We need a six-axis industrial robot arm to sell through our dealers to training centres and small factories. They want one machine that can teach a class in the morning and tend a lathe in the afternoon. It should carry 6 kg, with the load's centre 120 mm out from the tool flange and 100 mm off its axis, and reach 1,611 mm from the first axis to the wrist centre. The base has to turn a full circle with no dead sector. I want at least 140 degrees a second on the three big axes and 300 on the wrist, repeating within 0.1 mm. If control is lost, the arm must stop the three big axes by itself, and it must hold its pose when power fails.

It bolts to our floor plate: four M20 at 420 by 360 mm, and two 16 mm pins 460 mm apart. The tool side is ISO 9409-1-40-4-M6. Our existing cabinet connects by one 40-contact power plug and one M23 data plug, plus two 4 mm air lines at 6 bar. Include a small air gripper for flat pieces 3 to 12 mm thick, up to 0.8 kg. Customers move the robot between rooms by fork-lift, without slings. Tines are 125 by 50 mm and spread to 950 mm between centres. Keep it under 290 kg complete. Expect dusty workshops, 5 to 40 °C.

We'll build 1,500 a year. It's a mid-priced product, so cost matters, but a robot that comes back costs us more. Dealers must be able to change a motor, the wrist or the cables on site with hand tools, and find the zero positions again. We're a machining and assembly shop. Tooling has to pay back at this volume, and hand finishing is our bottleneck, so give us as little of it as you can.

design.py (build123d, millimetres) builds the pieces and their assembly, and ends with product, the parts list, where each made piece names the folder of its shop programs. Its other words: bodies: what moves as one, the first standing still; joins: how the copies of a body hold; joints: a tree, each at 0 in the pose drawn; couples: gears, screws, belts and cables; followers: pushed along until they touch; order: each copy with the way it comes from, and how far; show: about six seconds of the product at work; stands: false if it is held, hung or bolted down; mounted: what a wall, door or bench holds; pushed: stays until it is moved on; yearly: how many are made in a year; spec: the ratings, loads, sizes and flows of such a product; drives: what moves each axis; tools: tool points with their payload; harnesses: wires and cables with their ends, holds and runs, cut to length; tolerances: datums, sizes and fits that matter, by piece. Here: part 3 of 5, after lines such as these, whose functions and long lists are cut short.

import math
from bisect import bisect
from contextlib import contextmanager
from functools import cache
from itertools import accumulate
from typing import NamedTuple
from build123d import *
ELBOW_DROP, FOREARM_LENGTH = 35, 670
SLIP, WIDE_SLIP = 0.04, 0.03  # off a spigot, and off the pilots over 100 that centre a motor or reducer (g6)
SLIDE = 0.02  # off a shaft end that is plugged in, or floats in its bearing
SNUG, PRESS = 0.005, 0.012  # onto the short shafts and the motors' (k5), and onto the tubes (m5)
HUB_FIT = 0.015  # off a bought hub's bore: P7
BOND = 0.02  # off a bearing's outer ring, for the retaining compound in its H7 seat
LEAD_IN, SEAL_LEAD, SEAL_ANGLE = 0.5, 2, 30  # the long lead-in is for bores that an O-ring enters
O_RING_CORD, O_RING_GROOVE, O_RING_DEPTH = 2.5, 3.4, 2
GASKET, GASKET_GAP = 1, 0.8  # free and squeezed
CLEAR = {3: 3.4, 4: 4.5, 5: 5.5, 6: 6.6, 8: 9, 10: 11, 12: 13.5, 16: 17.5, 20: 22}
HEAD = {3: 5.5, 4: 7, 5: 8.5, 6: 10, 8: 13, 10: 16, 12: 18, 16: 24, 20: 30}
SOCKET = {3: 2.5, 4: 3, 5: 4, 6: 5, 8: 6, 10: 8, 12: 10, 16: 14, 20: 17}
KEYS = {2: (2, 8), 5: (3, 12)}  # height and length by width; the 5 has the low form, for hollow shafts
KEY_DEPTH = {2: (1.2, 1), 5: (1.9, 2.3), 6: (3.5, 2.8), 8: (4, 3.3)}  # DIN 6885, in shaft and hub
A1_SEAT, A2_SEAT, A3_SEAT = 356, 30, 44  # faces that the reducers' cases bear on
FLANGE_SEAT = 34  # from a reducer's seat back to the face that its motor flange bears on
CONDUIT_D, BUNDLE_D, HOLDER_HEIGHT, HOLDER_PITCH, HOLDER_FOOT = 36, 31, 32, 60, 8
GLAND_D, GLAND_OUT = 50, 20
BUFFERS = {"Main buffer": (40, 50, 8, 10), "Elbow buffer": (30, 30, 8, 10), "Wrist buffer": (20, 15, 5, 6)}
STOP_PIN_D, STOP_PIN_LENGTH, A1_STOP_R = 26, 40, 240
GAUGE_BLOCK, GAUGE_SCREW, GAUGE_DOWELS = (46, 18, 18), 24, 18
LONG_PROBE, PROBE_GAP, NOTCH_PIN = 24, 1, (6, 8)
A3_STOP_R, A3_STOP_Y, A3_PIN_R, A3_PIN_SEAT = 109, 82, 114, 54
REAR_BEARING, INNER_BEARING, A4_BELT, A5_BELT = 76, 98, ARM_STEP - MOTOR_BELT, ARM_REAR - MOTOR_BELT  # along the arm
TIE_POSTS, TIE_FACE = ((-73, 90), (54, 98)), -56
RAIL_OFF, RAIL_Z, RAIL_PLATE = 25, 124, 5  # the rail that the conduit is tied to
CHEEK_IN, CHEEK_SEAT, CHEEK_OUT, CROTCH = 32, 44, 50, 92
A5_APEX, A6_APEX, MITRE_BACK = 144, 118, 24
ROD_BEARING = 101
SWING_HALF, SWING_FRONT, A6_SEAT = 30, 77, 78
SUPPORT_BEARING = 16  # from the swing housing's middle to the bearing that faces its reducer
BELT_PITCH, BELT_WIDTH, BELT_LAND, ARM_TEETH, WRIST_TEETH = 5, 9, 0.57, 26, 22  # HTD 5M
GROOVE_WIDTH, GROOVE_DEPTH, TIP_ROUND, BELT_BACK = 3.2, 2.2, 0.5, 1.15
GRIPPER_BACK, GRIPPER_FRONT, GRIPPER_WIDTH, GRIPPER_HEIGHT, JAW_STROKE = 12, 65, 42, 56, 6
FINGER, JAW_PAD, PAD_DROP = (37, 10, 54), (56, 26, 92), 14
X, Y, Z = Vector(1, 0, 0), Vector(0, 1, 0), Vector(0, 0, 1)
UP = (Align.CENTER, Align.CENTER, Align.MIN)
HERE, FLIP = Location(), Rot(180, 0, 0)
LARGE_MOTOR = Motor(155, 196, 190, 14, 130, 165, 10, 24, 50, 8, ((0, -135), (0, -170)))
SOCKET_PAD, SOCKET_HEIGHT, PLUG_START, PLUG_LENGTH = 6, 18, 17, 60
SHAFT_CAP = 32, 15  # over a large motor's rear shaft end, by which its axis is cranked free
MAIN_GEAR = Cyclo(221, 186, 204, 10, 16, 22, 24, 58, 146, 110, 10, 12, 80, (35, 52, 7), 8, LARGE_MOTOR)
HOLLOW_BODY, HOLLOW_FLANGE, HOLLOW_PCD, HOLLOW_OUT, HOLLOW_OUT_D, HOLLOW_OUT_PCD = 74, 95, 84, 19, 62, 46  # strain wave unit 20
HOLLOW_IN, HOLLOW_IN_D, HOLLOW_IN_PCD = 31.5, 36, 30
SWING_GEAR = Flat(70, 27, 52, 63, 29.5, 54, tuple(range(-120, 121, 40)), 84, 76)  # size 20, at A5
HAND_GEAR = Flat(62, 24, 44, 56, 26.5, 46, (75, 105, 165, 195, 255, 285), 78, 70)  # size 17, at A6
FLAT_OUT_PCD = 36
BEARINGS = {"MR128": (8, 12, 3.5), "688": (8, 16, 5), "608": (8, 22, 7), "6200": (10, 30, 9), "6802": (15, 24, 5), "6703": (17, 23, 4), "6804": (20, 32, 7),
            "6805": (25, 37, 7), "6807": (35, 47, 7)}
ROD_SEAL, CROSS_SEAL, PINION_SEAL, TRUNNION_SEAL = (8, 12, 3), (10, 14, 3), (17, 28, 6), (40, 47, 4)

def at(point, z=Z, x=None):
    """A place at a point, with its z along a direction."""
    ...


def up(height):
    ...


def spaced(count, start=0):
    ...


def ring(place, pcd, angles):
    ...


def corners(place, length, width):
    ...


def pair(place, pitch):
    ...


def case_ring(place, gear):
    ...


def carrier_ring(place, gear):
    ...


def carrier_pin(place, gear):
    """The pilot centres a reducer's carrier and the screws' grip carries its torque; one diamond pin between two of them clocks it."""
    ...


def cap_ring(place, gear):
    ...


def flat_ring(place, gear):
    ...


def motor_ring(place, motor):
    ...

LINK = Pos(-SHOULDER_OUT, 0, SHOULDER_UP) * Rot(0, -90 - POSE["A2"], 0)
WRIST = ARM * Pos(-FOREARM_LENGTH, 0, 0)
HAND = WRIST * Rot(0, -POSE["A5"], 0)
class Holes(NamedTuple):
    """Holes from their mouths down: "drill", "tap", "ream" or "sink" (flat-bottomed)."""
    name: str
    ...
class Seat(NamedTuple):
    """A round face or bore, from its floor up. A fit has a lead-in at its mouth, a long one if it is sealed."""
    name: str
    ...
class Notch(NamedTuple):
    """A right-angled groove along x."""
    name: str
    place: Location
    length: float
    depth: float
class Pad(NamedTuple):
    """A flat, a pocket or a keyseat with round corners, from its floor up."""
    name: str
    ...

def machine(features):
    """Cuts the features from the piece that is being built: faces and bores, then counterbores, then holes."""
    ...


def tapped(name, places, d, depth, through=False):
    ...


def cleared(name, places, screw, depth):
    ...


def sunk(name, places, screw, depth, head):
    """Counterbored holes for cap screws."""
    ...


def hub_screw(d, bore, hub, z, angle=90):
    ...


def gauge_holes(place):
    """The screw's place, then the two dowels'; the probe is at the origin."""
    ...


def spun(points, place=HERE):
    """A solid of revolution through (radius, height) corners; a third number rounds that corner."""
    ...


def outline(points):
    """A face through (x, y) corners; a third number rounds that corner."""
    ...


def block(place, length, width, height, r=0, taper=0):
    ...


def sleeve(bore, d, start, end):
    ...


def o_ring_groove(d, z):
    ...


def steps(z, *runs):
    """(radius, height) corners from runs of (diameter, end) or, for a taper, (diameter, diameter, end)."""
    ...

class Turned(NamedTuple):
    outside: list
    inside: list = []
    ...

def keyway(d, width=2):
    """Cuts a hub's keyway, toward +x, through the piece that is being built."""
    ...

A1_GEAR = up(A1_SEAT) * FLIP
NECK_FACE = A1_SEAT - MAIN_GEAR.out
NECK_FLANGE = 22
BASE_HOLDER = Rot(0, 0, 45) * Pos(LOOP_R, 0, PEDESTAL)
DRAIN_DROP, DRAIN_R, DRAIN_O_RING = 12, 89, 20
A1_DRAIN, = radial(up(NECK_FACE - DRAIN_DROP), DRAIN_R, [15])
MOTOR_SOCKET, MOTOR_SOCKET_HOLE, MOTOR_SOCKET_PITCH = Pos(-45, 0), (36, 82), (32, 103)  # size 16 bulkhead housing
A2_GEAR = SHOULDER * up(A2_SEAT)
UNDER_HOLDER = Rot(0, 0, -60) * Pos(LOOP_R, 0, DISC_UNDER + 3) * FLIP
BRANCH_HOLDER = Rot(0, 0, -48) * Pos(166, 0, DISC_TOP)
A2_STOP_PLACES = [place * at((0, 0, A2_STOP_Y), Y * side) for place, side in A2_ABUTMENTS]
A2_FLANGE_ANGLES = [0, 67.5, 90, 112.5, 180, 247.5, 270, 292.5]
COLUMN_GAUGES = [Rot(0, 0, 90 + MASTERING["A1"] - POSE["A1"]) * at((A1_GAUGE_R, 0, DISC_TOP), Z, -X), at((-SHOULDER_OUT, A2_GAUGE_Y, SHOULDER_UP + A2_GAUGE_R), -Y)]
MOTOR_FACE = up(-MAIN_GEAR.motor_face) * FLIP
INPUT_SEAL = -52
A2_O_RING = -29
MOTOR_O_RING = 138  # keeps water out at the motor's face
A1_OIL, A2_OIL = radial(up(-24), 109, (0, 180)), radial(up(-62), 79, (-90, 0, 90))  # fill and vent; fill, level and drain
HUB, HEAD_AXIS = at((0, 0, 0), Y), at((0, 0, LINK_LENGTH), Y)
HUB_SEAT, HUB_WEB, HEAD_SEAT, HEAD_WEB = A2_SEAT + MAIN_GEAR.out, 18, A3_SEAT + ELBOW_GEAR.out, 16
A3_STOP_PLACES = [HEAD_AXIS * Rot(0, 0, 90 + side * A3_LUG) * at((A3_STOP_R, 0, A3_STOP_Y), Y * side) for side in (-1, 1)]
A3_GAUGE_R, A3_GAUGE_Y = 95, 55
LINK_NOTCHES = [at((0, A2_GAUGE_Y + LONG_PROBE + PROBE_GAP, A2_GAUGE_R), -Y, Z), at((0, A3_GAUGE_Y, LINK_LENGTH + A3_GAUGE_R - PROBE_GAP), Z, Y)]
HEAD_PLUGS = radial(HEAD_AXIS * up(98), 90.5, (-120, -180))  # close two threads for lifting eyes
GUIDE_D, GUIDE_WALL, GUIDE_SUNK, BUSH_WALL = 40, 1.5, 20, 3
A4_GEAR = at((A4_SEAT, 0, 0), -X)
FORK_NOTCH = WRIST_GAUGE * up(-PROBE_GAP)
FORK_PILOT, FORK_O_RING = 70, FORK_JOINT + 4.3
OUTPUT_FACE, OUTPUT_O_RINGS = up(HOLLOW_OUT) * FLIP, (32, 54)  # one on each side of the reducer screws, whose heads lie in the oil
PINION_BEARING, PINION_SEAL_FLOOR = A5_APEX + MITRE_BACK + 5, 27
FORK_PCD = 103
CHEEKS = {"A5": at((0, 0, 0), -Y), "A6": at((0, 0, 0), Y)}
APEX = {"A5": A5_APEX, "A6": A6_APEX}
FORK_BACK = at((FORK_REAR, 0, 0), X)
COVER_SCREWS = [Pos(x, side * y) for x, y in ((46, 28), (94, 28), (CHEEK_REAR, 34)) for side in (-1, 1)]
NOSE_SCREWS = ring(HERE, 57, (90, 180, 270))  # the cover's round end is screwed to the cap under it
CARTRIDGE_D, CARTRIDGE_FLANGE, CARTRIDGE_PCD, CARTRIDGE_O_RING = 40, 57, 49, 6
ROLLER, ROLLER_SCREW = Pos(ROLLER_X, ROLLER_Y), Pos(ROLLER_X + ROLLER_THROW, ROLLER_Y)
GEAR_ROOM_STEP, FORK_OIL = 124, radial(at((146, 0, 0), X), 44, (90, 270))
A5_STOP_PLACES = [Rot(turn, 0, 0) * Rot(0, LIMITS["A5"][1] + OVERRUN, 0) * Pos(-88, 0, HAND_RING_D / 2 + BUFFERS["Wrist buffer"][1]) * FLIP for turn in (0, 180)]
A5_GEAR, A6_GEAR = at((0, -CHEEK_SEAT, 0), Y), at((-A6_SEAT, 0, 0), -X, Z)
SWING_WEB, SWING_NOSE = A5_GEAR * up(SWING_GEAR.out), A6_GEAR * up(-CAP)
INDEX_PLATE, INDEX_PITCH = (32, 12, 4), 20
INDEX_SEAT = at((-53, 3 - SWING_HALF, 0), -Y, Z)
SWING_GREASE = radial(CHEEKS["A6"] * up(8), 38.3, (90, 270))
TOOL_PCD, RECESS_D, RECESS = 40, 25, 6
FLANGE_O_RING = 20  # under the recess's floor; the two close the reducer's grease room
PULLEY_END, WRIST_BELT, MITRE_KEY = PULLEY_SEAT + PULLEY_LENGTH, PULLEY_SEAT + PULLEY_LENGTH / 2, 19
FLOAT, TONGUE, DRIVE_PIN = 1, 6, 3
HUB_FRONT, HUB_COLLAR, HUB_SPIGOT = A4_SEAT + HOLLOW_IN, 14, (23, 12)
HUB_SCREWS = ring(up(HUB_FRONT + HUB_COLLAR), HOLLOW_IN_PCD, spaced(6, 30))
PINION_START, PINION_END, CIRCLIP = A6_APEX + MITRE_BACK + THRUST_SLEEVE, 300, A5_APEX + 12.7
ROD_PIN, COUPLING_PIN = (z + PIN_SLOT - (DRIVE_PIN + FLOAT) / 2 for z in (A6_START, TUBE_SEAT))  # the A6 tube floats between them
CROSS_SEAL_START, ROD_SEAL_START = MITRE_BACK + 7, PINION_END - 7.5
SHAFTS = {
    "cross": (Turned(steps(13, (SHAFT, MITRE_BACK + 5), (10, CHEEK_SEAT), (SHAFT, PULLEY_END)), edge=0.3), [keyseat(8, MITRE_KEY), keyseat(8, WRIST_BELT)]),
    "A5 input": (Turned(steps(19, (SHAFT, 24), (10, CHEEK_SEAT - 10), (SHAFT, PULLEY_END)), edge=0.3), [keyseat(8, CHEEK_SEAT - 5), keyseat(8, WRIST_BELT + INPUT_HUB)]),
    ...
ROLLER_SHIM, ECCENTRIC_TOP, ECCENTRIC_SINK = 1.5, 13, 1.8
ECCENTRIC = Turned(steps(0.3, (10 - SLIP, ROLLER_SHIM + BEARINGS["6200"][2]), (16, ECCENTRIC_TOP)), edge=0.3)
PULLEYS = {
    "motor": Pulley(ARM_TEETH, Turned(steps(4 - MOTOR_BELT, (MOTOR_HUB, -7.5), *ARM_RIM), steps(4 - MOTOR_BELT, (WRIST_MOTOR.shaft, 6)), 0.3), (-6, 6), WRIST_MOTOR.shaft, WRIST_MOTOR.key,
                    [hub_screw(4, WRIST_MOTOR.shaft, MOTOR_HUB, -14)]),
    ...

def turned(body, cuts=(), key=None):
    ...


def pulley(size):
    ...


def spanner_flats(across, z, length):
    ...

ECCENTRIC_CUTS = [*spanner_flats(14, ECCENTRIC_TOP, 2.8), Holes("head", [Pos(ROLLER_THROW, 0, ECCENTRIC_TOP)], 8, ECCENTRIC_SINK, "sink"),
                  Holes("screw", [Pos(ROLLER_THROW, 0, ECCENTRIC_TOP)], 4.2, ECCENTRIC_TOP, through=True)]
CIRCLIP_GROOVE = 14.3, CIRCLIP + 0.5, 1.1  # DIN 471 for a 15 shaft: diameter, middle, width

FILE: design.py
def make_a5_pinion_shaft():
    d, middle, width = CIRCLIP_GROOVE
    with BuildPart() as shaft:
        add(turned(*SHAFTS["A5 pinion"]))
        add(sleeve(d, 16, middle - width / 2, middle + width / 2), mode=Mode.SUBTRACT)
    return shaft.part


def make_motor_pulley():
    return pulley(PULLEYS["motor"])


def make_a4_pulley():
    return pulley(PULLEYS["A4"])


def make_a5_pulley():
    return pulley(PULLEYS["A5"])


def make_wrist_pulley():
    return pulley(PULLEYS["wrist"])


def make_a5_input_pulley():
    return pulley(PULLEYS["A5 input"])


def make_roller_eccentric():
    return turned(ECCENTRIC, ECCENTRIC_CUTS)


def make_tie_rail():
    (a, low_a), (b, low_b) = TIE_POSTS
    with BuildPart() as rail:
        with BuildSketch():
            add(outline([(a - 8, low_a - 8, 6), (a + 8, low_a - 8, 6), (a + 8, RAIL_Z - 6, 4), (b - 8, RAIL_Z - 6, 4), (b - 8, low_b - 8, 6), (b + 8, low_b - 8, 6),
                         (b + 8, RAIL_Z + 6, 8), (a - 8, RAIL_Z + 6, 8)]))
            with Locations(*TIE_POSTS):
                Circle(CLEAR[6] / 2, mode=Mode.SUBTRACT)
        extrude(amount=RAIL_PLATE)
    return rail.part


# ================================================================ Stop pins and mastering gauges
STOP_COLLAR = 2 * (A3_PIN_R - A3_GAUGE_R)  # it passes the link's notch pin as far off as the gauge block does
STOP_PIN_BODY = Turned(steps(-25, (20, -3.8), (16.4, 0), (STOP_COLLAR, 3), (STOP_PIN_D + 3, STOP_PIN_D, 6), (STOP_PIN_D, STOP_PIN_LENGTH)), edge=0.8)
STOP_PIN_CUTS = spanner_flats(22, STOP_PIN_LENGTH, 6)
# A dial gauge set on the cartridge pushes the probe 2 mm down against its spring, and shows when it lies deepest in the other link's notch
STEM, PROBE_D, SPRING_SEAT = 7, 4, 2
PROBE_COLLAR = GAUGE_BLOCK[2] - STEM - 1.5
GAUGE_CARTRIDGE = Turned(steps(-STEM, (8, -2.3), (6.4, 0), (13, 2), (16, 9)))
GAUGE_CARTRIDGE_CUTS = [*spanner_flats(14, 9, 4), Holes("probe guide", [up(9)], PROBE_D, 9 + STEM, "ream", True)]
BLOCK_SCREW, BLOCK_DOWELS = gauge_holes(up(GAUGE_BLOCK[2]))
GAUGE_CUTS = [*sunk("screw", [BLOCK_SCREW], 5, GAUGE_BLOCK[2], 4), Holes("dowels", BLOCK_DOWELS, 4, GAUGE_BLOCK[2], "ream", True), tapped("cartridge", [up(GAUGE_BLOCK[2])], 8, STEM + 2),
              Holes("spring room", [up(GAUGE_BLOCK[2])], 6.5, GAUGE_BLOCK[2] - SPRING_SEAT, "sink"), cleared("probe", [up(SPRING_SEAT)], PROBE_D, SPRING_SEAT)]
NOTCH_PIN_BODY, NOTCH_PIN_CUTS = Turned(steps(-NOTCH_PIN[1], (NOTCH_PIN[0] - SLIP, 0)), edge=0.3), [Notch("notch", HERE, 8, 1.2)]


def probe_body(longer):
    return Turned(steps(-longer, (0.6, PROBE_D - SLIDE, 3 - longer), (PROBE_D - SLIDE, PROBE_COLLAR), (6, PROBE_COLLAR + 1.5), (PROBE_D - SLIDE, GAUGE_BLOCK[2] + 9)), edge=0.2)


def make_stop_pin():
    return turned(STOP_PIN_BODY, STOP_PIN_CUTS)


def make_gauge_cartridge():
    return turned(GAUGE_CARTRIDGE, GAUGE_CARTRIDGE_CUTS)


def make_gauge_probe():
    return turned(probe_body(0))


def make_long_gauge_probe():
    return turned(probe_body(LONG_PROBE))


def make_notch_pin():
    return turned(NOTCH_PIN_BODY, NOTCH_PIN_CUTS)


def make_gauge_block():
    with BuildPart() as gauge:
        with Locations(((GAUGE_BLOCK[1] - GAUGE_BLOCK[0]) / 2, 0)):
            Box(*GAUGE_BLOCK, align=UP)
        machine(GAUGE_CUTS)
    return gauge.part


# ================================================================ Gripper: z runs out from the tool flange, x up, and the jaws slide along y
GRIP = at((0, 0, 0), -X, Z)
BRACKET_FOOT, BRACKET_CHEEK, JAW_OUT = 10, 6, 9
BRACKET_BLOCK = ((-GRIPPER_HEIGHT / 2, -GRIPPER_WIDTH / 2 - BRACKET_CHEEK, 0), (GRIPPER_HEIGHT / 2, 25, GRIPPER_FRONT - 2))
GRIPPER_SCREWS = corners(at((0, -GRIPPER_WIDTH / 2, 39), -Y), 32, 22)
BRACKET_CUTS = [Pad("step", Pos(0, 35 - GRIPPER_WIDTH / 2, BRACKET_FOOT), GRIPPER_HEIGHT + 26, 70, GRIPPER_FRONT - 2 - BRACKET_FOOT),
                *sunk("flange screws", ring(up(BRACKET_FOOT), TOOL_PCD, spaced(4, 45)), 6, BRACKET_FOOT, 6.5),
                Seat("centring ring", up(4) * FLIP, RECESS_D, 4, 0, True), Holes("dowel", ring(FLIP, TOOL_PCD, [0]), 6, BRACKET_FOOT, "ream", True),
                cleared("gripper screws", [p * up(BRACKET_CHEEK) for p in GRIPPER_SCREWS], 5, BRACKET_CHEEK)]
CENTRING_RING = Turned(steps(-RECESS, (RECESS_D - SLIP, 3.6)), steps(-RECESS, (18, 3.6)))
FINGER_SCREWS, PAD_SCREWS = pair(at((0, FINGER[1], 8), Y), 14), pair(Pos(0, FINGER[1] / 2, FINGER[0]), 36)
FINGER_CUTS = [*sunk("jaw screws", FINGER_SCREWS, 4, FINGER[1], 4.5), tapped("pad screws", PAD_SCREWS, 5, 11)]
JAW_PAD_CUTS = sunk("screws", pair(Pos(PAD_DROP, 0, JAW_PAD[0]), 36), 5, JAW_PAD[0], JAW_PAD[0] - 16)
AIR_PORTS = [at((GRIPPER_HEIGHT / 2, y, z), X, -Z) for y, z in ((-9, 50), (9, 38))]


def make_gripper_bracket():
    low, high = map(Vector, BRACKET_BLOCK)
    with BuildPart() as bracket:
        with Locations((low + high) / 2):
            Box(*(high - low))
        machine(BRACKET_CUTS)
    return bracket.part


def make_centring_ring():
    return turned(CENTRING_RING)


def make_gripper_finger():
    with BuildPart() as finger:
        Box(*FINGER[::-1], align=(Align.CENTER, Align.MIN, Align.MIN))
        machine(FINGER_CUTS)
    return finger.part


def make_jaw_pad():
    with BuildPart() as pad:
        Box(*JAW_PAD[::-1], align=UP)
        machine(JAW_PAD_CUTS)
    return pad.part


JAW_SCREWS = pair(at((0, JAW_OUT, GRIPPER_FRONT + 9), Y), 14)


def make_gripper_body():
    with BuildPart() as body:
        add(block(up(GRIPPER_BACK), GRIPPER_HEIGHT, GRIPPER_WIDTH, GRIPPER_FRONT - GRIPPER_BACK, 3))
        for side in (-1, 1):  # a T-slot for each jaw
            slot = Pos(0, side * (1 + JAW_OUT + JAW_STROKE) / 2, GRIPPER_FRONT - 14.05)
            add([block(slot, 36.1, JAW_OUT - 1 + JAW_STROKE, 8.1), block(slot, 26.1, JAW_OUT - 1 + JAW_STROKE, 15)], mode=Mode.SUBTRACT)
        machine([tapped("screws and ports", GRIPPER_SCREWS + AIR_PORTS, 5, 7, True)])
    return body.part


def make_gripper_jaw():
    with BuildPart() as jaw:
        foot = Pos(0, (1 + JAW_OUT) / 2, GRIPPER_FRONT - 14)
        add([block(foot, 36, JAW_OUT - 1, 8), block(foot, 26, JAW_OUT - 1, 31)])
        machine([tapped("finger screws", JAW_SCREWS, 4, JAW_OUT, True)])
    return jaw.part

# ================================================================ Bought servo motors: the flange lies on z = 0, the shaft points up
def socket_places(m):
    return [at((m.side / 2 + SOCKET_PAD, y, z), X, Z) for y, z in m.sockets]


def motor_bearings(m):
    return [up(-0.07 * m.length), up(-0.79 * m.length)]


def make_motor_housing(m):
    notch, bore, long, journal = m.pcd / 2 ** 1.5 - 1.3 * m.screw, 0.4 * m.side, m.length, m.shaft / 2 + 3
    with BuildPart() as housing:
        with BuildSketch():
            Rectangle(m.side, m.side)
            Circle(m.corner / 2, mode=Mode.INTERSECT)
            with Locations(*motor_ring(HERE, m)):
                Circle(m.screw / 2 + 0.5, mode=Mode.SUBTRACT)
        extrude(amount=-m.flange)
        for start, end, less in ((m.flange, 0.72 * long, 0.02), (0.72 * long, 0.8 * long, 0), (0.8 * long, 0.81 * long, 0.03), (0.81 * long, long, 0)):  # stator, shield, seam, cover
            with BuildSketch(Plane.XY.offset(-start)):
                Rectangle(m.side * (1 - less), m.side * (1 - less))
                if start == m.flange:
                    Circle(0.565 * m.side, mode=Mode.INTERSECT)
                    with GridLocations(2 * notch + m.side, 2 * notch + m.side, 2, 2):
                        RectangleRounded(m.side, m.side, 1.2 * m.screw, mode=Mode.SUBTRACT)
                else:
                    Rectangle(*[(m.pcd - HEAD[m.screw] - 0.5) * (1 - less)] * 2, 45, mode=Mode.INTERSECT)
            extrude(amount=start - end)
        chamfer(housing.edges().group_by(Axis.Z)[0], m.screw / 5)
        add([Turned(steps(-1, (m.spigot - SLIP, 3))).solid(), sleeve(0, 0.3 * m.side, -long - 2, -long)])
        if m == LARGE_MOTOR:
            add(Turned(steps(-long - SHAFT_CAP[1], (SHAFT_CAP[0], -long)), edge=1.5).solid())
        for place in socket_places(m):
            add(block(place * FLIP, 30, 32, SOCKET_PAD + 0.012 * m.side, 3))
        machine([Holes("socket threads", socket_places(m), 16, 6)])
        add(spun(steps(4 - long, (0, 4 - long), (1.4 * bore, -0.8 * long), (2 * journal + 4, -0.79 * long), (4 * journal - 4, -0.73 * long), (2 * bore, -0.07 * long),
                       (4 * journal - 4, -0.01 * long), (m.shaft + 0.2, 4), (0, 4))), mode=Mode.SUBTRACT)
    return housing.part


def make_motor_stator(m):
    with BuildPart() as stator:
        add(sleeve(0.46 * m.side, 0.8 * m.side, -0.5 * m.length, -0.17 * m.length))
        add(Turned(steps(-0.57 * m.length, (0.74 * m.side, -0.1 * m.length)), steps(-0.57 * m.length, (0.5 * m.side, -0.1 * m.length)), 2).solid())  # end windings
    return stator.part


def make_motor_rotor(m):
    long, journal = m.length, m.shaft + 2
    with BuildPart() as rotor:
        add(Turned(steps(-0.92 * long, (journal, -0.73 * long), (journal + 3, -0.5 * long), (0.44 * m.side, -0.17 * long), (journal + 3, -0.07 * long),
                         (journal, -0.015 * long), (m.shaft + SNUG, m.shaft_length))).solid())
        add(block(at((m.shaft / 2 - 1, 0, 0.58 * m.shaft_length), X, Z), 0.7 * m.shaft_length, m.key, KEY_DEPTH[m.key][1] + 0.8, m.key / 2))
    return rotor.part


def make_motor_bearing(m):
    return Turned(steps(0, (2 * m.shaft + 8, 0.06 * m.length)), steps(0, (m.shaft + 2.05, 0.06 * m.length))).solid()


def make_motor_brake(m):
    return Turned(steps(-0.73 * m.length, (0.7 * m.side, -0.64 * m.length), (0.6 * m.side, -0.6 * m.length)), steps(-0.73 * m.length, (m.shaft + 5.6, -0.6 * m.length))).solid()


def make_motor_resolver(m):
    return Turned(steps(-0.91 * m.length, (min(m.shaft + 22, 0.56 * m.side), -0.8 * m.length)), steps(-0.91 * m.length, (m.shaft + 2.6, -0.8 * m.length))).solid()


def make_angled_socket():
    with BuildPart() as socket:
        add([sleeve(0, 16, -5, 0), block(HERE, 26, 26, 4, 3), sleeve(0, 21, 4, SOCKET_HEIGHT)])
        add(at((0, 0, SOCKET_HEIGHT), X) * Turned(steps(-13, (25, PLUG_START - 1), (23, PLUG_START + 11)), edge=1).solid())
    return socket.part


def make_motor_plug():
    with BuildPart() as plug:
        add(Turned(steps(0, (27, 18), (24, 21), (26, 48), (20, PLUG_LENGTH)), edge=1).solid())
        add(sleeve(0, 23, 0, 11), mode=Mode.SUBTRACT)
    return plug.part


# ================================================================ Bought cycloidal reducers: the case's flange lies on z = 0, the output is up
def level(g, share):
    return -g.spigot + share * (g.out + g.spigot)


def crank_places(g):
    return ring(HERE, g.carrier / 2, spaced(3))


def make_cyclo_case(g):
    with BuildPart() as case:
        add(Turned(steps(-g.spigot, (g.body - WIDE_SLIP, 0), (g.flange_d, g.flange), (g.body, g.out - 14)), steps(-g.spigot, (g.body - 18, g.out - 14)), 1).solid())
        with Locations(*ring(up(level(g, 0.24)), g.body - 17, spaced(40))):
            Cylinder(2.5, level(g, 0.57) - level(g, 0.24), align=UP)
        add(o_ring_groove(g.body, -8), mode=Mode.SUBTRACT)
        machine([cleared("screws", case_ring(up(g.flange), g), g.screw, g.flange)])
    return case.part


def make_cyclo_carrier(g):
    with BuildPart() as carrier:
        add(Turned(steps(level(g, 0.01), (g.carrier + 4, level(g, 0.08)), (g.carrier - 2, level(g, 0.22))), steps(level(g, 0.01), (g.carrier - 8, level(g, 0.12)), (g.carrier / 6, level(g, 0.22)))).solid())
        add(Turned(steps(level(g, 0.59), (g.carrier - 2, level(g, 0.72)), (g.carrier - SLIP, g.out)), edge=0.8).solid())
        with Locations(*ring(up(level(g, 0.2)), 0.64 * g.carrier, spaced(3, 60))):
            Cylinder(g.carrier / 8, level(g, 0.6) - level(g, 0.2), align=UP)
        machine([tapped("screws", carrier_ring(up(g.out), g), g.out_screw, 2 * g.out_screw, True), Holes("pin", [carrier_pin(up(g.out), g)], g.dowel, g.dowel),
                 *[tapped("oil port", [up(g.out)], 10, g.out - level(g, 0.58), True)] * (g == MAIN_GEAR)])
    return carrier.part


def make_cyclo_disc(g):
    with BuildPart() as disc:
        with BuildSketch():
            Circle(g.body / 2 - 11.3)
            with PolarLocations(g.body / 2 - 10.5, 39):
                Circle(g.body / 50, mode=Mode.SUBTRACT)
            with PolarLocations(0.32 * g.carrier, 3, 60):
                Circle(g.carrier / 8 + 1.5, mode=Mode.SUBTRACT)
            with Locations(HERE, *crank_places(g)):
                Circle(g.carrier / 10, mode=Mode.SUBTRACT)
        extrude(amount=level(g, 0.4) - level(g, 0.24))
    return disc.part


def make_cyclo_crank(g):
    with BuildPart() as crank:
        add(sleeve(0, g.carrier / 5, level(g, 0.22), level(g, 0.59)))
    return crank.part


def make_cyclo_planet(g):
    return Turned(steps(level(g, 0.03), (0.36 * g.carrier - 0.6, level(g, 0.12)))).solid()


def make_cyclo_bearing(g):
    return Turned(steps(0, (g.body - 18, level(g, 0.2) - level(g, 0.08))), steps(0, (g.carrier - 1.9, level(g, 0.2) - level(g, 0.08)))).solid()


def make_cyclo_seal(g):
    """Drawn free: the lip is smaller than the carrier, and the rim larger than the case's bore."""
    lip, rim = g.carrier / 2 - 1.2, g.body / 2 - 8.8
    return spun([(lip + 1.4, 0), (lip + 3.5, 0), (lip + 4, 2.3), (rim - 1.6, 2.3), (rim - 1.6, 0), (rim, 0), (rim, 3.5), (lip + 1.8, 3.5), (lip, 1)])


def input_gear_screw(g):
    return [hub_screw(4, g.motor.shaft, g.seal[0], 15 - g.motor_face)]


def make_cyclo_input_gear(g):
    m, start = g.motor, 5 - g.motor_face
    with BuildPart() as gear:
        add(Turned(steps(start, (g.seal[0], -g.spigot - 1), (g.seal[0], g.seal[0] - 3, 1 - g.spigot), (0.14 * g.carrier, level(g, 0.14)))).solid())
        add(sleeve(0, m.shaft, start, start + m.shaft_length - 5), mode=Mode.SUBTRACT)
        add(block(Pos(m.shaft / 2, 0, start), 2 * KEY_DEPTH[m.key][1], m.key, m.shaft_length - 5), mode=Mode.SUBTRACT)
        machine(input_gear_screw(g))
    return gear.part


# ================================================================ Bought strain wave reducers, each with its crossed roller bearing
def make_hollow_reducer_housing():
    return turned(Turned(steps(-25.5, (HOLLOW_BODY - SLIP, 0), (HOLLOW_FLANGE, 8), (HOLLOW_BODY, 16)),
                         steps(-25.5, (26.1, -19), (52.2, -9), (62.4, 5.95), (68.1, 13.05), (62.2, 16)), 0.4), [tapped("screws", ring(FLIP, HOLLOW_PCD, spaced(12)), 4, 8, True)])


def make_hollow_reducer_output():
    return turned(Turned(steps(-18, (52, 3), (62, 6), (68, 13), (HOLLOW_OUT_D - SLIP, HOLLOW_OUT)), steps(-18, (50.4, 4), (26.1, HOLLOW_OUT)), 0.3),
                  [tapped("screws", ring(up(HOLLOW_OUT), HOLLOW_OUT_PCD, spaced(8)), 4, 9, True)])


def make_hollow_wave_generator():
    return turned(Turned(steps(-HOLLOW_IN, (HOLLOW_IN_D - SLIP, -25.8), (26, -18.9), (50.2, -10), (26, 18)), steps(-HOLLOW_IN, (21, 18)), 0.3),
                  [tapped("screws", ring(up(-HOLLOW_IN) * FLIP, HOLLOW_IN_PCD, spaced(6, 30)), 3, 5, True)])


def make_flat_reducer_housing(g):
    return turned(Turned(steps(0, (g.d - SLIDE, g.length)), steps(0, (g.bore, 9), (g.out_d + 0.4, g.length - 9.05), (g.out_d + 6.1, g.length - 2.95), (g.out_d + 0.2, g.length)), 0.3),
                  [tapped("screws", flat_ring(FLIP, g), 3, 7, True)])


def make_flat_reducer_output(g):
    return turned(Turned(steps(1.2, (g.bore - 0.2, 12), (g.out_d, g.length - 9), (g.out_d + 6, g.length - 3), (g.out_d - SLIP, g.out)), steps(1.2, (g.bore - 1.6, 13), (16, 25), (13, g.out)), 0.25),
                  [tapped("screws", ring(up(g.out), FLAT_OUT_PCD, g.out_angles), 4, 8, True)])


def make_flat_wave_generator(g):
    return turned(Turned(steps(0, (12, 1.4), (g.bore - 1.8, 7.5), (16, 10)), steps(0, (8 - HUB_FIT, 10)), 0.3), key=(8, 2))


# ================================================================ Other bought parts
MITRES = {"Small mitre gear": (1, 20, 8, 15, 0), "Cross mitre gear": (1.5, 24, 8, 24, 0), "Tube mitre gear": (1.5, 24, 15, 24, 5)}  # module, teeth, bore, hub, longer by


def make_mitre_gear(module, teeth, bore, hub, longer):
    """A catalogue mitre gear with its apex at the origin; the flanks are the involutes of its back cone."""
    cone, s = module * teeth / 2 ** 0.5, 0.5 ** 0.5
    toe, tip, root = 0.7, module, -1.25 * module

    def on_cone(share, h):
        return share * s * (cone + h), share * s * (cone - h)

    def gap(share):
        points, base = [], cone * math.cos(math.radians(20))
        for h in (root, -0.6 * module, 0, 0.6 * module, 1.2 * module):
            a = math.acos(min(base / (cone + h), 1))
            half = ((math.pi / 4 + 0.05) * module / cone + math.tan(a) - a - math.tan(math.radians(20)) + math.radians(20)) / s
            points.append((*on_cone(share, h), half))
        return Face(Wire.make_polygon([(r, side * r * math.tan(half), z) for side, run in ((1, points), (-1, points[::-1])) for r, z, half in run]))

    front, back = on_cone(toe, root - 0.4), on_cone(1, root - 1)
    with BuildPart() as gear:
        add(spun([((bore - HUB_FIT) / 2, front[1]), front, on_cone(toe, tip), on_cone(1, tip), back, (hub / 2, back[1]), (hub / 2, MITRE_BACK + longer - 1.5),
                  (bore / 2 + 2, MITRE_BACK + longer - 1.5), (bore / 2 + 2, MITRE_BACK + longer), ((bore - HUB_FIT) / 2, MITRE_BACK + longer)]))
        with PolarLocations(0, teeth, 90 / teeth):
            add(Solid.make_loft([gap(toe - 0.05).outer_wire(), gap(1.05).outer_wire()], True), mode=Mode.SUBTRACT)
        keyway(bore, 2 if bore == 8 else 5)
    return gear.part


def belt_line(r, centres, roller, off=0):
    """A belt's pitch line, or a line beside it: along x from under the first pulley, round the second, and back under the roller."""
    def on(centre, radius, angle):
        return Vector(centre) + Vector(radius, 0).rotate(Axis.Z, angle)

    near, far, bend, a, b = (0, 0), (centres, 0), BEARINGS["6200"][1] / 2 + BELT_BACK, 90, 90
    if roller:
        a, b = (math.degrees(math.atan2(roller[1], roller[0] - p[0]) + side * math.acos((r + bend) / math.dist(roller, p))) for p, side in ((near, 1), (far, -1)))
    r, bend = r + off, bend - off
    back = [Edge.make_line(on(far, r, b), on(near, r, a))] if not roller else [
        Edge.make_line(on(far, r, b), on(roller, -bend, b)), Edge.make_three_point_arc(*(on(roller, -bend, t) for t in (b, 90, a))), Edge.make_line(on(roller, -bend, a), on(near, r, a))]
    return Wire([Edge.make_line((0, -r), (centres, -r)), Edge.make_three_point_arc(*(on(far, r, t) for t in (-90, 0, b))), *back,
                 Edge.make_three_point_arc(*(on(near, r, t) for t in (a, 180, 270)))])


def belt_length(teeth, centres, roller=None):
    return BELT_PITCH * round(belt_line(teeth * BELT_PITCH / math.pi / 2, centres, roller).length / BELT_PITCH)


def make_belt(teeth, centres, roller=None):
    """An HTD 5M belt round two like pulleys, at the origin and along x."""
    r, count = teeth * BELT_PITCH / math.pi / 2, belt_length(teeth, centres, roller) // BELT_PITCH
    line = belt_line(r, centres, roller)
    with BuildPart() as belt:
        with BuildSketch():
            add(Face(belt_line(r, centres, roller, BELT_BACK)))
            add(Face(belt_line(r, centres, roller, -BELT_LAND)), mode=Mode.SUBTRACT)
            with Locations(*(line @ (k / count) + Z.cross(line % (k / count)) * 1.2 for k in range(count))):
                Circle(1.45)
        extrude(amount=BELT_WIDTH / 2, both=True)
    return belt.part


def make_bearing_ring(size, outer):
    bore, d, width = BEARINGS[size]
    race = bore + 0.32 * (d - bore)
    return (Turned(steps(0, (d - BOND, width)), steps(0, (race + 0.6 * (d - race), 0.3), (race + 0.1, width - 0.3), (race + 0.6 * (d - race), width)), 0.3) if outer else
            Turned(steps(0, (race, width)), steps(0, (bore, width)), 0.25)).solid()


def make_shaft_seal(bore, d, width):
    """Drawn free: the lip is smaller than the shaft, and the rim larger than its bore."""
    lip, rim = bore / 2 - 0.55, d / 2 + 0.12
    return spun([(lip + 0.7, 0), (lip + 1.9, 0), (lip + 2.2, width - 1.2), (rim - 1.3, width - 1.2), (rim - 1.3, 0), (rim, 0), (rim, width), (lip + 1, width), (lip, 1)])


def make_sealing_ring(bore, d, width):
    """A lip seal of low section, drawn free."""
    lip, rim = bore / 2 - 0.15, d / 2 + 0.1
    return spun([(lip + 0.4, 0), (lip + 0.9, 0), (lip + 1.1, 1.6), (rim - 0.8, 1.6), (rim - 0.8, 0), (rim, 0), (rim, width), (lip + 0.6, width), (lip, 0.6)])


def make_buffer(d, length, stud, depth):
    return spun([(0, 0.06 * length), (d / 2, 0.06 * length), (d / 2, length, d / 12), (0, length)])


def make_buffer_stud(d, length, stud, depth):
    return Turned(steps(-depth, (stud, 0), (d, 0.06 * length)), edge=0.2).solid()


def make_probe_spring():
    wire, height = 0.4, PROBE_COLLAR - SPRING_SEAT
    with BuildPart() as spring:
        coil = Edge.make_helix((height - wire) / 6, height - wire, 2.6, (0, 0, wire / 2))
        with BuildSketch(Plane(coil @ 0, z_dir=coil % 0)):
            Circle(wire / 2)
        sweep(path=coil, is_frenet=True)
    return spring.part


def make_circlip():
    r = CIRCLIP_GROOVE[0] / 2
    with BuildPart() as clip:
        with BuildSketch():
            with Locations((0, 0.44)):
                Circle(r + 1.76)
            with Locations((0, -8)):
                Rectangle(10.1, 7.4)
            Circle(r + 3.6, mode=Mode.INTERSECT)
            Circle(r, mode=Mode.SUBTRACT)
            Rectangle(3.3, 12, align=(Align.CENTER, Align.MAX), mode=Mode.SUBTRACT)
            with Locations((-3.35, -8.4), (3.35, -8.4)):
                Circle(0.85, mode=Mode.SUBTRACT)
        extrude(amount=1)
    return clip.part


def make_dowel(d, length):
    return Turned(steps(0, (d, length)), edge=d / 10).solid()


DIAMOND_PINS = {6: (6, 6), 8: (8, 8), 10: (12, 12), 16: (28, 11.5)}  # lengths of shank and head


def make_diamond_pin(d):
    """A round shank below z = 0, and an undercut. The head (g6) is relieved along x, and bears on two lands across it."""
    shank, head = DIAMOND_PINS[d]
    with BuildPart() as pin:
        add(Turned(steps(-shank, (d, -0.5), (d - 1, 0.5), (d - 0.01, head)), edge=d / 10).solid())
        with BuildSketch():
            Circle(d)
            Polygon((0.35 * d, 0), (0, 0.75 * d), (-0.35 * d, 0), (0, -0.75 * d), mode=Mode.SUBTRACT)
        extrude(amount=head, mode=Mode.SUBTRACT)
    return pin.part


def make_o_ring(bore):
    with BuildPart() as seal:
        Torus((bore + O_RING_CORD) / 2, O_RING_CORD / 2)
    return seal.part


def make_key(width):
    height, length = KEYS[width]
    return block(HERE, length, width, height, width / 2)


def with_socket(body, across, top, depth):
    with BuildPart() as screw:
        add(body)
        with BuildSketch(Plane.XY.offset(top)):
            RegularPolygon(across / 2, 6, major_radius=False)
        extrude(amount=-depth, mode=Mode.SUBTRACT)
    return screw.part


def make_cap_screw(d, length):
    r, head = d / 2, HEAD[d] / 2
    return with_socket(spun([(0, -length), (0.8 * r, -length), (r, 0.2 * r - length), (r, 0), (head, 0), (head, 0.9 * d), (head - 0.1 * d, d), (0, d)]), SOCKET[d], d, 0.55 * d)


def make_button_screw(d, length):
    r, head = d / 2, {3: 5.7, 4: 7.6, 5: 9.5, 6: 10.5}[d] / 2
    return with_socket(spun([(0, -length), (0.8 * r, -length), (r, 0.2 * r - length), (r, 0), (head, 0), (head, 0.08 * d), (0.8 * head, 0.36 * d), (0.48 * head, 0.55 * d), (0, 0.55 * d)]),
                       {3: 2, 4: 2.5, 5: 3, 6: 4}[d], 0.55 * d, 0.35 * d)


def make_nut(d, across, height):
    with BuildPart() as nut:
        with BuildSketch():
            RegularPolygon(across / 2, 6, major_radius=False)
            Circle(d / 2, mode=Mode.SUBTRACT)
        extrude(amount=height)
    return nut.part


def make_oil_plug():
    return with_socket(Turned(steps(-8, (10, 0), (14, 3))).solid(), 5, 3, 5)


def make_set_screw(d, length):
    return with_socket(Turned(steps(-length, (d, 0)), edge=0.1 * d).solid(), d / 2, 0, 0.4 * length)


def make_holder(bore, width=26, wall=5):
    """The conduit runs along y."""
    with BuildPart() as holder:
        add([block(HERE, HOLDER_PITCH + 14, 24, HOLDER_FOOT, 12), block(HERE, 30, 20, 20)])
        add(at((0, 0, HOLDER_HEIGHT), Y) * Turned(steps(-width / 2, (bore + 2 * wall, width / 2)), edge=1.5).solid())
        add(at((0, 0, HOLDER_HEIGHT), Y) * sleeve(0, bore, -width, width), mode=Mode.SUBTRACT)
        machine([cleared("screws", pair(up(HOLDER_FOOT), HOLDER_PITCH), 6, HOLDER_FOOT)])
    return holder.part


CLAMP_SCREW = at((8, 0, HOLDER_HEIGHT + 28), X)


def make_guide_clamp():
    with BuildPart() as clamp:
        add([make_holder(GUIDE_D, 40, 4), block(up(HOLDER_HEIGHT + 21), 16, 14, 13, 2)])
        add(block(up(HOLDER_HEIGHT), 1.5, 30, 40), mode=Mode.SUBTRACT)
        machine([cleared("near ear", [CLAMP_SCREW], 4, 8), tapped("far ear", [CLAMP_SCREW * up(-9)], 4, 8, True)])
    return clamp.part


def make_conduit_gland():
    return turned(Turned(steps(-9, (GLAND_D, 0), (60, 5), (52, 47, GLAND_OUT)), steps(-9, (45, 40, 8), (CONDUIT_D + 0.6, GLAND_OUT)), 1))


def make_cable_gland():
    return turned(Turned(steps(-15, (GLAND_D, 0), (58, 5), (54, 50, GLAND_OUT - 4)), steps(-15, (45, 42, 4), (BUNDLE_D, GLAND_OUT - 4)), 1))


def make_tie_mount():
    with BuildPart() as mount:
        add([block(HERE, 19, 19, 1.5, 2), block(HERE, 9, 9, 4.6)])
        add(block(up(1.5), 4, 12, 1.8), mode=Mode.SUBTRACT)
    return mount.part


def make_air_elbow():
    with BuildPart() as elbow:
        add([Turned(steps(-4, (5, 0), (9, 5), (8, 24))).solid(), at((0, 0, 16), X) * Turned(steps(-5, (10, 14), (8, 17))).solid()])
        add(at((0, 0, 16), X) * sleeve(0, 4, 6, 17), mode=Mode.SUBTRACT)
    return elbow.part


def make_bulkhead(thread, collar, nose, out, back):
    return Turned(steps(-back, (thread, 0), (collar, 4), (nose, out)), steps(-back, (thread / 3, out - 8), (nose - 5, out))).solid()


def make_motor_socket():
    with BuildPart() as socket:
        add([block(HERE, 44, 115, 4, 5), block(HERE, 43, 93, 28, 5), block(up(-18), 34, 80, 18, 3)])
        add(block(up(10), 36, 84, 18, 3), mode=Mode.SUBTRACT)
        machine([cleared("screws", corners(up(4), *MOTOR_SOCKET_PITCH), 4, 4)])
    return socket.part


# ================================================================ Where each copy goes, what it moves with, and in which order
PLACES, BODIES, JOINS, BENCH = {}, {"base": []}, [], [[]]


def point(place, *offset):
    return [round(v, 4) for v in (place * Pos(*offset or (0, 0, 0))).position]


def way(place, direction=Z):
    return [round(v, 6) for v in (place * Pos(direction)).position - place.position]


def join(name, seat):
    """Outer rings that do not float, the 6703's thin inner ring and the notch pins are bonded with retaining compound; the rest is pressed."""
    bonded = "outer ring" in name + seat or any(word in name for word in ("Notch pin", "6703"))
    JOINS.append([name, seat, "glue" if bonded else "press"])  # keys (P9) and dowels (m6) are drawn at their nominal size


def copy_of(piece, place, body, seat=None):
    PLACES.setdefault(piece, []).append(place)
    name = f"{piece}-{len(PLACES[piece])}"
    BODIES.setdefault(body, []).append(name)
    if seat:
        join(name, seat)
    return name


def put(names, origin=None, travel=40, **more):
    BENCH[-1].append({"put": list(names), **({"from": origin, "travel": travel} if origin else {}), **more})


def fit(piece, place, body, side=None, travel=40, seat=None):
    """One copy, which comes from that side of its own frame."""
    name = copy_of(piece, place, body, seat)
    put([name], side and way(place, side), travel)
    return name


@contextmanager
def group(name, origin=None, travel=60):
    BENCH.append([])
    yield
    done = BENCH.pop()
    BENCH[-1].append({"group": name, "steps": done})
    put(["@" + name], origin, travel)


def screws(d, length, places, body, grip=0, kind="Cap screw", travel=0):
    """Cap screws are 12.9. All screws but those of lids, covers and earth lugs get medium thread locker, which also seals them."""
    names = [copy_of(f"{kind} M{d}x{length}", p * up(grip), body) for p in places]
    put(names, way(places[0]), travel or length + 2)
    return names


def set_screw(frame, jig, bore, body, length=6):
    hole = jig[0]
    screws(hole.d, length, [frame * hole.place], body, bore / 2 + length - math.hypot(hole.place.position.X, hole.place.position.Y), "Set screw", hole.depth + 2)


def bearing(size, place, inner_body, outer_body, side, travel, shaft=None, housing=None):
    rings = [copy_of(f"Bearing {size} inner ring", place, inner_body, shaft), copy_of(f"Bearing {size} outer ring", place, outer_body, housing)]
    put(rings, way(place, side), travel)
    return rings


def key(frame, shaft, which, body, name=None):
    seat = SHAFTS[shaft][1][which]
    return fit(f"Key {seat.width}x{KEYS[seat.width][0]}", frame * seat.place, body, Z, 6, name)


def dowels(d, length, places, body, seat):
    """Each place is a pin's middle."""
    put([copy_of(f"Dowel {d}x{length}", p * up(-length / 2), body, seat) for p in places], way(places[0]), length + 2)


WASHERS = {5: (5.3, 10, 1), 8: (8.4, 16, 1.6), 10: (10.5, 20, 2)}


def washer_screws(d, length, places, body, grip):
    put([copy_of(f"Washer M{d}", p * up(grip), body) for p in places], way(places[0]), 10)
    screws(d, length, places, body, grip + WASHERS[d][2])


def on_gasket(name, place, body):
    """Lays a gasket on a face, and gives the place of the lid that squeezes it."""
    fit(name, place * up((GASKET_GAP - GASKET) / 2), body, Z, 20)
    return place * up(GASKET_GAP)


def unit(parts, origin=None, travel=60):
    """The parts of one bought unit, as (piece, place, body), go in together."""
    names = [copy_of(*part) for part in parts]
    put(names, origin, travel)
    return names


MOTORS, PLUGS, GEARS, BELTS = {}, {}, {}, {}


def motor(axis, size, m, place, body, rotor, swivel, turn=0):
    names = unit([(f"{size} motor housing", place, body), (f"{size} motor rotor", place * Rot(0, 0, turn), rotor),
                  *[(f"{size} motor {part}", place, body) for part in ("stator", "brake", "resolver")],
                  *[(f"{size} motor bearing", place * p, body) for p in motor_bearings(m)]])
    MOTORS[axis], PLUGS[axis] = names, []
    for p, angle in zip(socket_places(m), swivel):
        fit("Angled socket", place * p * Rot(0, 0, angle), body, Z, 8)
        PLUGS[axis].append((place * p * Rot(0, 0, angle) * at((PLUG_START, 0, SOCKET_HEIGHT), X), body))
    return names


def cyclo(axis, size, g, place, output, case, carrier):
    with group(axis + " reducer", way(place), 160):
        GEARS[axis] = unit([(f"{size} reducer case", place, case), (f"{size} reducer carrier", output, carrier),
                            *[(f"{size} reducer bearing", place * up(level(g, s)), case) for s in (0.08, 0.6)], (f"{size} reducer seal", place * up(g.out - 17.6), case),
                            *[(f"{size} reducer disc", output * up(level(g, s)), carrier) for s in (0.24, 0.41)],
                            *[(f"{size} reducer {part}", output * p, carrier) for part in ("crank", "planet") for p in crank_places(g)]])
        put([copy_of(f"O ring {g.body - 2 * O_RING_DEPTH}", place * up(-8), case)], way(place, -Z), g.motor_face)
        fit(f"Diamond pin {g.dowel}", carrier_pin(output * up(g.out), g), carrier, Z, 2 * g.dowel, GEARS[axis][1])
        if axis == "A2":
            fit("Taper oil plug", output * up(g.out), carrier, Z, 12)


def main_motor(axis, size, g, place, body, swivel):
    with group(axis + " motor", way(place, -Z), 260):
        motor(axis, size, g.motor, place, body, axis + " rotor", swivel)
        pinion = ("Main" if g == MAIN_GEAR else size) + " reducer input gear"
        GEARS[axis].insert(2, fit(pinion, place * up(g.motor_face), axis + " rotor", Z, 60))
        set_screw(place * up(g.motor_face), input_gear_screw(g), g.motor.shaft, axis + " rotor")
    screws(g.motor.screw, {10: 30, 8: 25}[g.motor.screw], motor_ring(place * FLIP, g.motor), body, g.motor.flange)


def seal_flange(frame, plugs, flange):
    fit("Input shaft seal", frame * up(INPUT_SEAL) * FLIP, "column", Z, 35, flange)
    fit(f"O ring {MOTOR_O_RING}", frame * MOTOR_FACE * up(-O_RING_DEPTH / 2), "column", Z, 10)
    for place in plugs:
        fit("Oil plug", frame * place, "column", Z, 12)


def buffer(name, place, body, origin):
    """It comes from that side, and is then screwed in."""
    names = [copy_of(piece, place, body) for piece in (name, name + " stud")]
    JOINS.append([*names, "glue"])  # bonded by its maker
    put(names, path=[way(place, Z * (BUFFERS[name][3] + 1)), [70 * v for v in origin]])


def gauge(place, body, seat, probe="Gauge probe"):
    screw, pins = gauge_holes(place)
    dowels(4, 12, [p * up(1) for p in pins], body, seat)
    with group(f"gauge {len(PLACES['Dowel 4x12']) // 2}", way(place), 30):
        fit("Gauge block", place, body)
        fit("Probe spring", place * up(SPRING_SEAT), body, Z, 20)
        fit(probe, place, body, Z, 45)
        fit("Gauge cartridge", place * up(GAUGE_BLOCK[2]), body, Z, 20)
    screws(5, 20, [screw], body, GAUGE_BLOCK[2] - 4)


HOLDERS = {}


def holder(name, place, body, piece="Conduit holder"):
    HOLDERS[name] = fit(piece, place, body, Z, 20), place
    screws(6, 16, pair(place, HOLDER_PITCH), body, HOLDER_FOOT)


def cross_shaft(frame, housing, gear, body, turn=0):
    """A short shaft on two bearings in its cartridge or trunnion, with a mitre gear inside."""
    case = fit(housing, frame * up(CHEEK_SEAT) * FLIP, "fork")
    fit("Cross shaft seal", frame * up(CROSS_SEAL_START), "fork", -Z, 12, case)
    frame = frame * Rot(0, 0, turn)
    with group(body, way(frame, -Z), 60):
        shaft = fit("Cross shaft", frame, body)
        bearing("688", frame * up(MITRE_BACK), body, "fork", -Z, 25, shaft, case)
        key(frame, "cross", 0, body, shaft)
        mitre = fit(gear, frame, body, -Z, 20, shaft)
    bearing("688", frame * up(CHEEK_SEAT), body, "fork", Z, 25, shaft, case)
    key(frame, "cross", 1, body, shaft)
    return mitre


def build_base():
    with group("column"):
        fit("Rotating column", HERE, "column")
        seal_flange(A1_GEAR, A1_OIL, fit("A1 motor flange", A1_GEAR, "column", Z, 90))
        cyclo("A1", "Main", MAIN_GEAR, A1_GEAR, A1_GEAR, "column", "base")
        screws(10, 75, case_ring(A1_GEAR, MAIN_GEAR), "column", MAIN_GEAR.flange)
        holder("under", UNDER_HOLDER, "column", "Bundle holder")
        with group("base frame", [0, 0, -1], 120):
            fit("Base frame", HERE, "base")
            fit(f"O ring {DRAIN_O_RING}", up(NECK_FACE - O_RING_DEPTH / 2), "base", Z, 12)
            fit("Taper oil plug", A1_DRAIN * up(-0.5), "base", Z, 12)
            holder("base", BASE_HOLDER, "base", "Bundle holder")
        screws(10, 40, carrier_ring(A1_GEAR * up(MAIN_GEAR.out), MAIN_GEAR), "base", NECK_FLANGE)
    main_motor("A1", "Large", MAIN_GEAR, A1_GEAR * up(-MAIN_GEAR.motor_face), "column", (-90, -90))


def build_shoulder():
    cyclo("A2", "Main", MAIN_GEAR, A2_GEAR, LINK * HUB * up(A2_SEAT), "column", "link")
    screws(10, 45, case_ring(A2_GEAR, MAIN_GEAR), "column", MAIN_GEAR.flange)
    with group("A2 flange", way(A2_GEAR, -Z), 80):
        seal_flange(A2_GEAR, A2_OIL, fit("A2 motor flange", A2_GEAR, "column"))
        fit(f"O ring {MAIN_GEAR.body - 2 * O_RING_DEPTH}", A2_GEAR * up(A2_O_RING), "column", Z, 12)
    screws(6, 20, ring(A2_GEAR * up(-FLANGE_SEAT) * FLIP, MAIN_GEAR.pcd, A2_FLANGE_ANGLES), "column", 9)
    main_motor("A2", "Large", MAIN_GEAR, A2_GEAR * up(-MAIN_GEAR.motor_face) * Rot(0, 0, 90), "column", (90, 90))
    for place in A2_STOP_PLACES:
        buffer("Main buffer", place, "column", Y)
    for place in COLUMN_GAUGES:
        gauge(place, "column", "Rotating column-1", "Long gauge probe")
    holder("branch", BRANCH_HOLDER, "column", "Bundle holder")
    with group("link", [0, 1, 0]):
        link = fit("Link arm", LINK, "link")
        for place in LINK_NOTCHES:
            fit("Notch pin", LINK * place, "link", Z, 10, link)
        for place in A3_STOP_PLACES:
            buffer("Elbow buffer", LINK * place, "link", -Y)
        for place in HEAD_PLUGS:
            fit("Blanking plug", LINK * place, "link", Z, 12)
    washer_screws(10, 35, carrier_ring(LINK * HUB * up(HUB_SEAT), MAIN_GEAR), "link", HUB_WEB)

def build_wrist():
    """Fork and swing housing, with the A6 rod standing out of the fork's back. Caps, hand ring, belt covers and the reducers' output faces get flange sealant."""
    a5, a6, along = WRIST * A5_GEAR, HAND * A6_GEAR, WRIST * at((0, 0, 0), X)
    fork = fit("Wrist fork", WRIST, "fork")
    for place, plug in zip(A5_STOP_PLACES, FORK_OIL):
        buffer("Wrist buffer", WRIST * place, "fork", way(WRIST * place))
        fit("Taper oil plug", WRIST * plug, "fork", Z, 12)
    fit("Bearing shim", along * up(ROD_BEARING - 1), "fork", Z, 100)
    with group("A6 rod", way(along), 120):
        rod = fit("A6 drive rod", along, "A6 rod")
        key(along, "A6 rod", 0, "A6 rod", rod)
        GEARS["rod"] = fit("Small mitre gear", along * up(A6_APEX), "A6 rod", Z, 200, rod)
        bearing("688", along * up(ROD_BEARING), "A6 rod", "fork", -Z, 12, rod, fork)
    fit("Thrust sleeve", along * up(A6_APEX + MITRE_BACK), "A6 rod", Z, 200)  # takes the gear's thrust to the bearing in the A5 pinion shaft
    swing = fit("Swing housing", HAND, "swing", -X, 120)
    side = WRIST * CHEEKS["A5"]
    with group("A5 reducer", way(side), 50):
        shaft5 = fit("A5 input shaft", side, "A5 wave")
        key(side, "A5 input", 0, "A5 wave", shaft5)
        wave = fit("Swing wave generator", a5, "A5 wave", -Z, 35, shaft5)
        inner = bearing("688", side * up(19), "A5 wave", "swing", -Z, 12, shaft5)
        GEARS["A5"] = [*unit([("Swing reducer housing", a5, "fork"), ("Swing reducer output", HAND * A5_GEAR, "swing")], way(a5), 40), wave]
        join(inner[1], GEARS["A5"][1])
        outer = bearing("688", side * up(CHEEK_SEAT), "A5 wave", "fork", Z, 25, shaft5)
        cap = fit("A5 reducer cap", a5, "fork", -Z, 30, outer[1])
        screws(3, 8, flat_ring(a5 * FLIP, SWING_GEAR), "fork", 2.8)
        fit("Rod seal", side * up(CHEEK_OUT), "fork", Z, 20, cap)
        key(side, "A5 input", 1, "A5 wave", shaft5)
    screws(3, 12, cap_ring(a5 * FLIP, SWING_GEAR), "fork", 2.8)
    screws(4, 12, ring(HAND * SWING_WEB, FLAT_OUT_PCD, SWING_GEAR.out_angles), "swing", 6, "Button screw")
    side = WRIST * CHEEKS["A6"]
    bearing("6807", side * up(SUPPORT_BEARING), "fork", "swing", Z, 40, housing=swing)
    fit("Trunnion seal", side * up(SWING_HALF - LEAD_IN - TRUNNION_SEAL[2]), "swing", Z, 30, swing)
    with group("trunnion", way(side), 60):
        GEARS["pivot"] = cross_shaft(side, "Trunnion", "Small mitre gear", "A6 pivot")
    screws(3, 8, cap_ring(side * up(CHEEK_SEAT), SWING_GEAR), "fork", 2.8)
    nose = HAND * at((0, 0, 0), -X, Z) * Rot(0, 0, A6_MESH)
    with group("A6 reducer", way(a6), 90):
        shaft = fit("A6 input shaft", nose, "A6 wave")
        bearing("608", nose * up(MITRE_BACK), "A6 wave", "swing", -Z, 25, shaft, swing)
        cap = fit("Reducer cap", a6, "swing", Z, 25)
        bearing("688", nose * up(A6_SEAT - 5), "A6 wave", "swing", Z, 25, shaft, cap)
        for which in (0, 1):
            key(nose, "A6 input", which, "A6 wave", shaft)
        GEARS["nose"] = fit("Small mitre gear", nose, "A6 wave", -Z, 20, shaft)
        wave = fit("Flat wave generator", nose * up(A6_SEAT), "A6 wave", Z, 20, shaft)
        GEARS["A6"] = [*unit([("Flat reducer housing", a6, "swing"), ("Flat reducer output", a6, "flange")], way(a6), 30), wave]
        screws(3, 8, flat_ring(a6 * FLIP, HAND_GEAR), "swing", 2.8)
    hand = fit("Hand ring", a6, "swing", Z)
    screws(3, 40, cap_ring(a6, HAND_GEAR), "swing", 29)
    fit("Flange seal", a6 * up(28), "swing", Z, 12, hand)
    with group("tool flange", way(a6), 20):
        fit("Tool flange", a6, "flange")
        fit(f"O ring {FLANGE_O_RING}", a6 * up(HAND_GEAR.out + O_RING_DEPTH / 2), "flange", -Z, 10)
    screws(4, 12, ring(a6 * up(HAND_GEAR.out), FLAT_OUT_PCD, HAND_GEAR.out_angles), "flange", 6)
    for place in SWING_GREASE:
        fit("Grease plug", HAND * place * up(-0.3), "swing", Z, 10)
    fit("Index plate", HAND * INDEX_SEAT, "swing", Z, 30)
    screws(3, 6, pair(HAND * INDEX_SEAT, INDEX_PITCH), "swing", 2, "Button screw")
    # The cross shafts are turned by whole teeth of their gears, until the belts mesh.
    for axis, gear, front, front_body, turn in (("A5", "Cross mitre gear", "A5 input", "A5 wave", 135), ("A6", "Small mitre gear", "wrist", "A6 pivot", 72)):
        side = WRIST * CHEEKS[axis]
        cross = side * Pos(APEX[axis], 0)
        with group(axis + " cartridge", way(side), 60):
            GEARS[axis + " cross"] = cross_shaft(cross, "Bearing cartridge", gear, axis + " cross", turn)
            fit(f"O ring {CARTRIDGE_D - 2 * O_RING_DEPTH}", cross * up(CHEEK_SEAT - CARTRIDGE_O_RING), "fork", -Z, 35)
        screws(3, 8, ring(cross * up(CHEEK_SEAT), CARTRIDGE_PCD, spaced(4, 45)), "fork", 2.8)
        BELTS[axis + " cross"] = [fit("Wrist pulley", cross * Rot(0, 0, turn) * up(WRIST_BELT), axis + " cross", Z, 20),
                                  fit(front.capitalize() + " pulley", side * up(WRIST_BELT) * FLIP, front_body, -Z, 20), copy_of(axis + " wrist belt", side * up(WRIST_BELT), "fork")]
        set_screw(cross * Rot(0, 0, turn) * up(WRIST_BELT), PULLEYS["wrist"].jig, 8, axis + " cross")
        set_screw(side * up(WRIST_BELT) * FLIP, PULLEYS[front].jig, 8, front_body)
        put(BELTS[axis + " cross"][2:], in_place="threaded")  # without its roller the endless belt is slack, and goes on with the second pulley
        roller = side * ROLLER * up(CHEEK_OUT)
        fit("Roller shim", roller, "fork", Z, 20)
        bearing("6200", roller * up(ROLLER_SHIM), "fork", "fork", Z, 20)
        fit("Roller eccentric", roller, "fork", Z, 20)
        screws(4, 16, [side * ROLLER_SCREW * up(CHEEK_OUT)], "fork", ECCENTRIC_TOP - ECCENTRIC_SINK, "Button screw")
        fit("Belt cover", side * up(CHEEK_OUT), "fork", Z, 25)
        screws(4, 16, [side * up(CHEEK_OUT) * p for p in COVER_SCREWS], "fork", 8.5)
        screws(4, 16, [side * up(CHEEK_OUT) * p for p in NOSE_SCREWS], "fork", 10.6)


def build_a4():
    """The A4 reducer and the A5 pinion shaft slide over the rod onto the fork, and close its oil room."""
    a4, along = WRIST * A4_GEAR, WRIST * at((0, 0, 0), X)
    with group("A4 reducer", way(along), 180):
        GEARS["A4"] = unit([("Hollow reducer housing", a4, "arm"), ("Hollow reducer output", a4, "fork"), ("Hollow wave generator", a4, "A4 tube")])
        with group("fork flange", way(a4), 12):
            flange = fit("Fork flange", a4, "fork")
            fit("Pinion shaft seal", a4 * up(PINION_SEAL_FLOOR) * FLIP, "fork", Z, 15, flange)
            fit(f"O ring {FORK_PILOT - 2 * O_RING_DEPTH}", a4 * up(FORK_O_RING), "fork", Z, 20)
            for bore in OUTPUT_O_RINGS:
                fit(f"O ring {bore}", a4 * OUTPUT_FACE * up(-O_RING_DEPTH / 2), "fork", Z, 10)
            fit("Notch pin", a4 * FORK_NOTCH, "fork", Z, 10, flange)
            rings = bearing("6802", along * up(PINION_BEARING), "A5 tube", "fork", -Z, 10, housing=flange)
        screws(4, 16, ring(a4 * up(HOLLOW_OUT), HOLLOW_OUT_PCD, spaced(8)), "fork", 8.5)
        with group("A5 pinion", way(along), 110):
            pinion = fit("A5 pinion shaft", along, "A5 tube", seat=rings[0])
            bearing("MR128", along * up(PINION_START), "A6 rod", "A5 tube", -Z, 10, housing=pinion)
            fit("Rod seal", along * up(ROD_SEAL_START), "A5 tube", Z, 12, pinion)
            bearing("MR128", along * up(PINION_END - 4), "A6 rod", "A5 tube", Z, 10, housing=pinion)
        key(along, "A5 pinion", 0, "A5 tube", pinion)
        GEARS["tube"] = fit("Tube mitre gear", along * up(A5_APEX), "A5 tube", -Z, 25, pinion)
        fit("Circlip", along * up(CIRCLIP), "A5 tube", -Z, 10)
        bearing("6703", along * up(HUB_FRONT + 0.25), "A5 tube", "A4 tube", Z, 60, pinion)  # its outer ring floats in the hub
        fit("A4 hub", along, "A4 tube", Z, 60)
        screws(3, 12, [along * p for p in HUB_SCREWS], "A4 tube", -6.5)
        JOINS.append([key(along, "A5 pinion", 1, "A5 tube"), pinion, "glue"])  # the A5 tube's slot is open over this key, so retaining compound keeps it in its seat
    screws(4, 16, ring(WRIST * FORK_BACK, FORK_PCD, spaced(12, 15)), "fork", 8.5)
    dowels(DRIVE_PIN, 14, [along * at((0, 0, ROD_PIN), X)], "A6 rod", "A6 drive rod-1")
    fit("Wrist housing", a4, "arm", -Z, 130)
    screws(4, 20, ring(a4 * FLIP, HOLLOW_PCD, spaced(12)), "arm", 12)


def build_tubes(arm):
    """The A4 and A5 tubes get their bearings and pulleys on the bench."""
    along = WRIST * at((0, 0, 0), X)
    rear = along * up(FOREARM_LENGTH)

    def wheel(axis, belt, tube):
        name = fit(axis + " pulley", rear * up(belt), axis + " tube", Z, 30, tube)
        set_screw(rear * up(belt), PULLEYS[axis].jig, PULLEYS[axis].bore - 1, axis + " tube", 4)
        return name

    tube = fit("A4 drive tube", along, "A4 tube")
    bearing("6805", rear * up(REAR_BEARING), "A4 tube", "arm", Z, 30, tube, arm)
    outer = wheel("A4", A4_BELT, tube)
    with group("A5 tube", way(along), 510):
        tube = fit("A5 drive tube", along, "A5 tube")
        bearing("6804", rear * up(INNER_BEARING), "A5 tube", "A4 tube", Z, 40, tube, outer)
        wheel("A5", A5_BELT, tube)
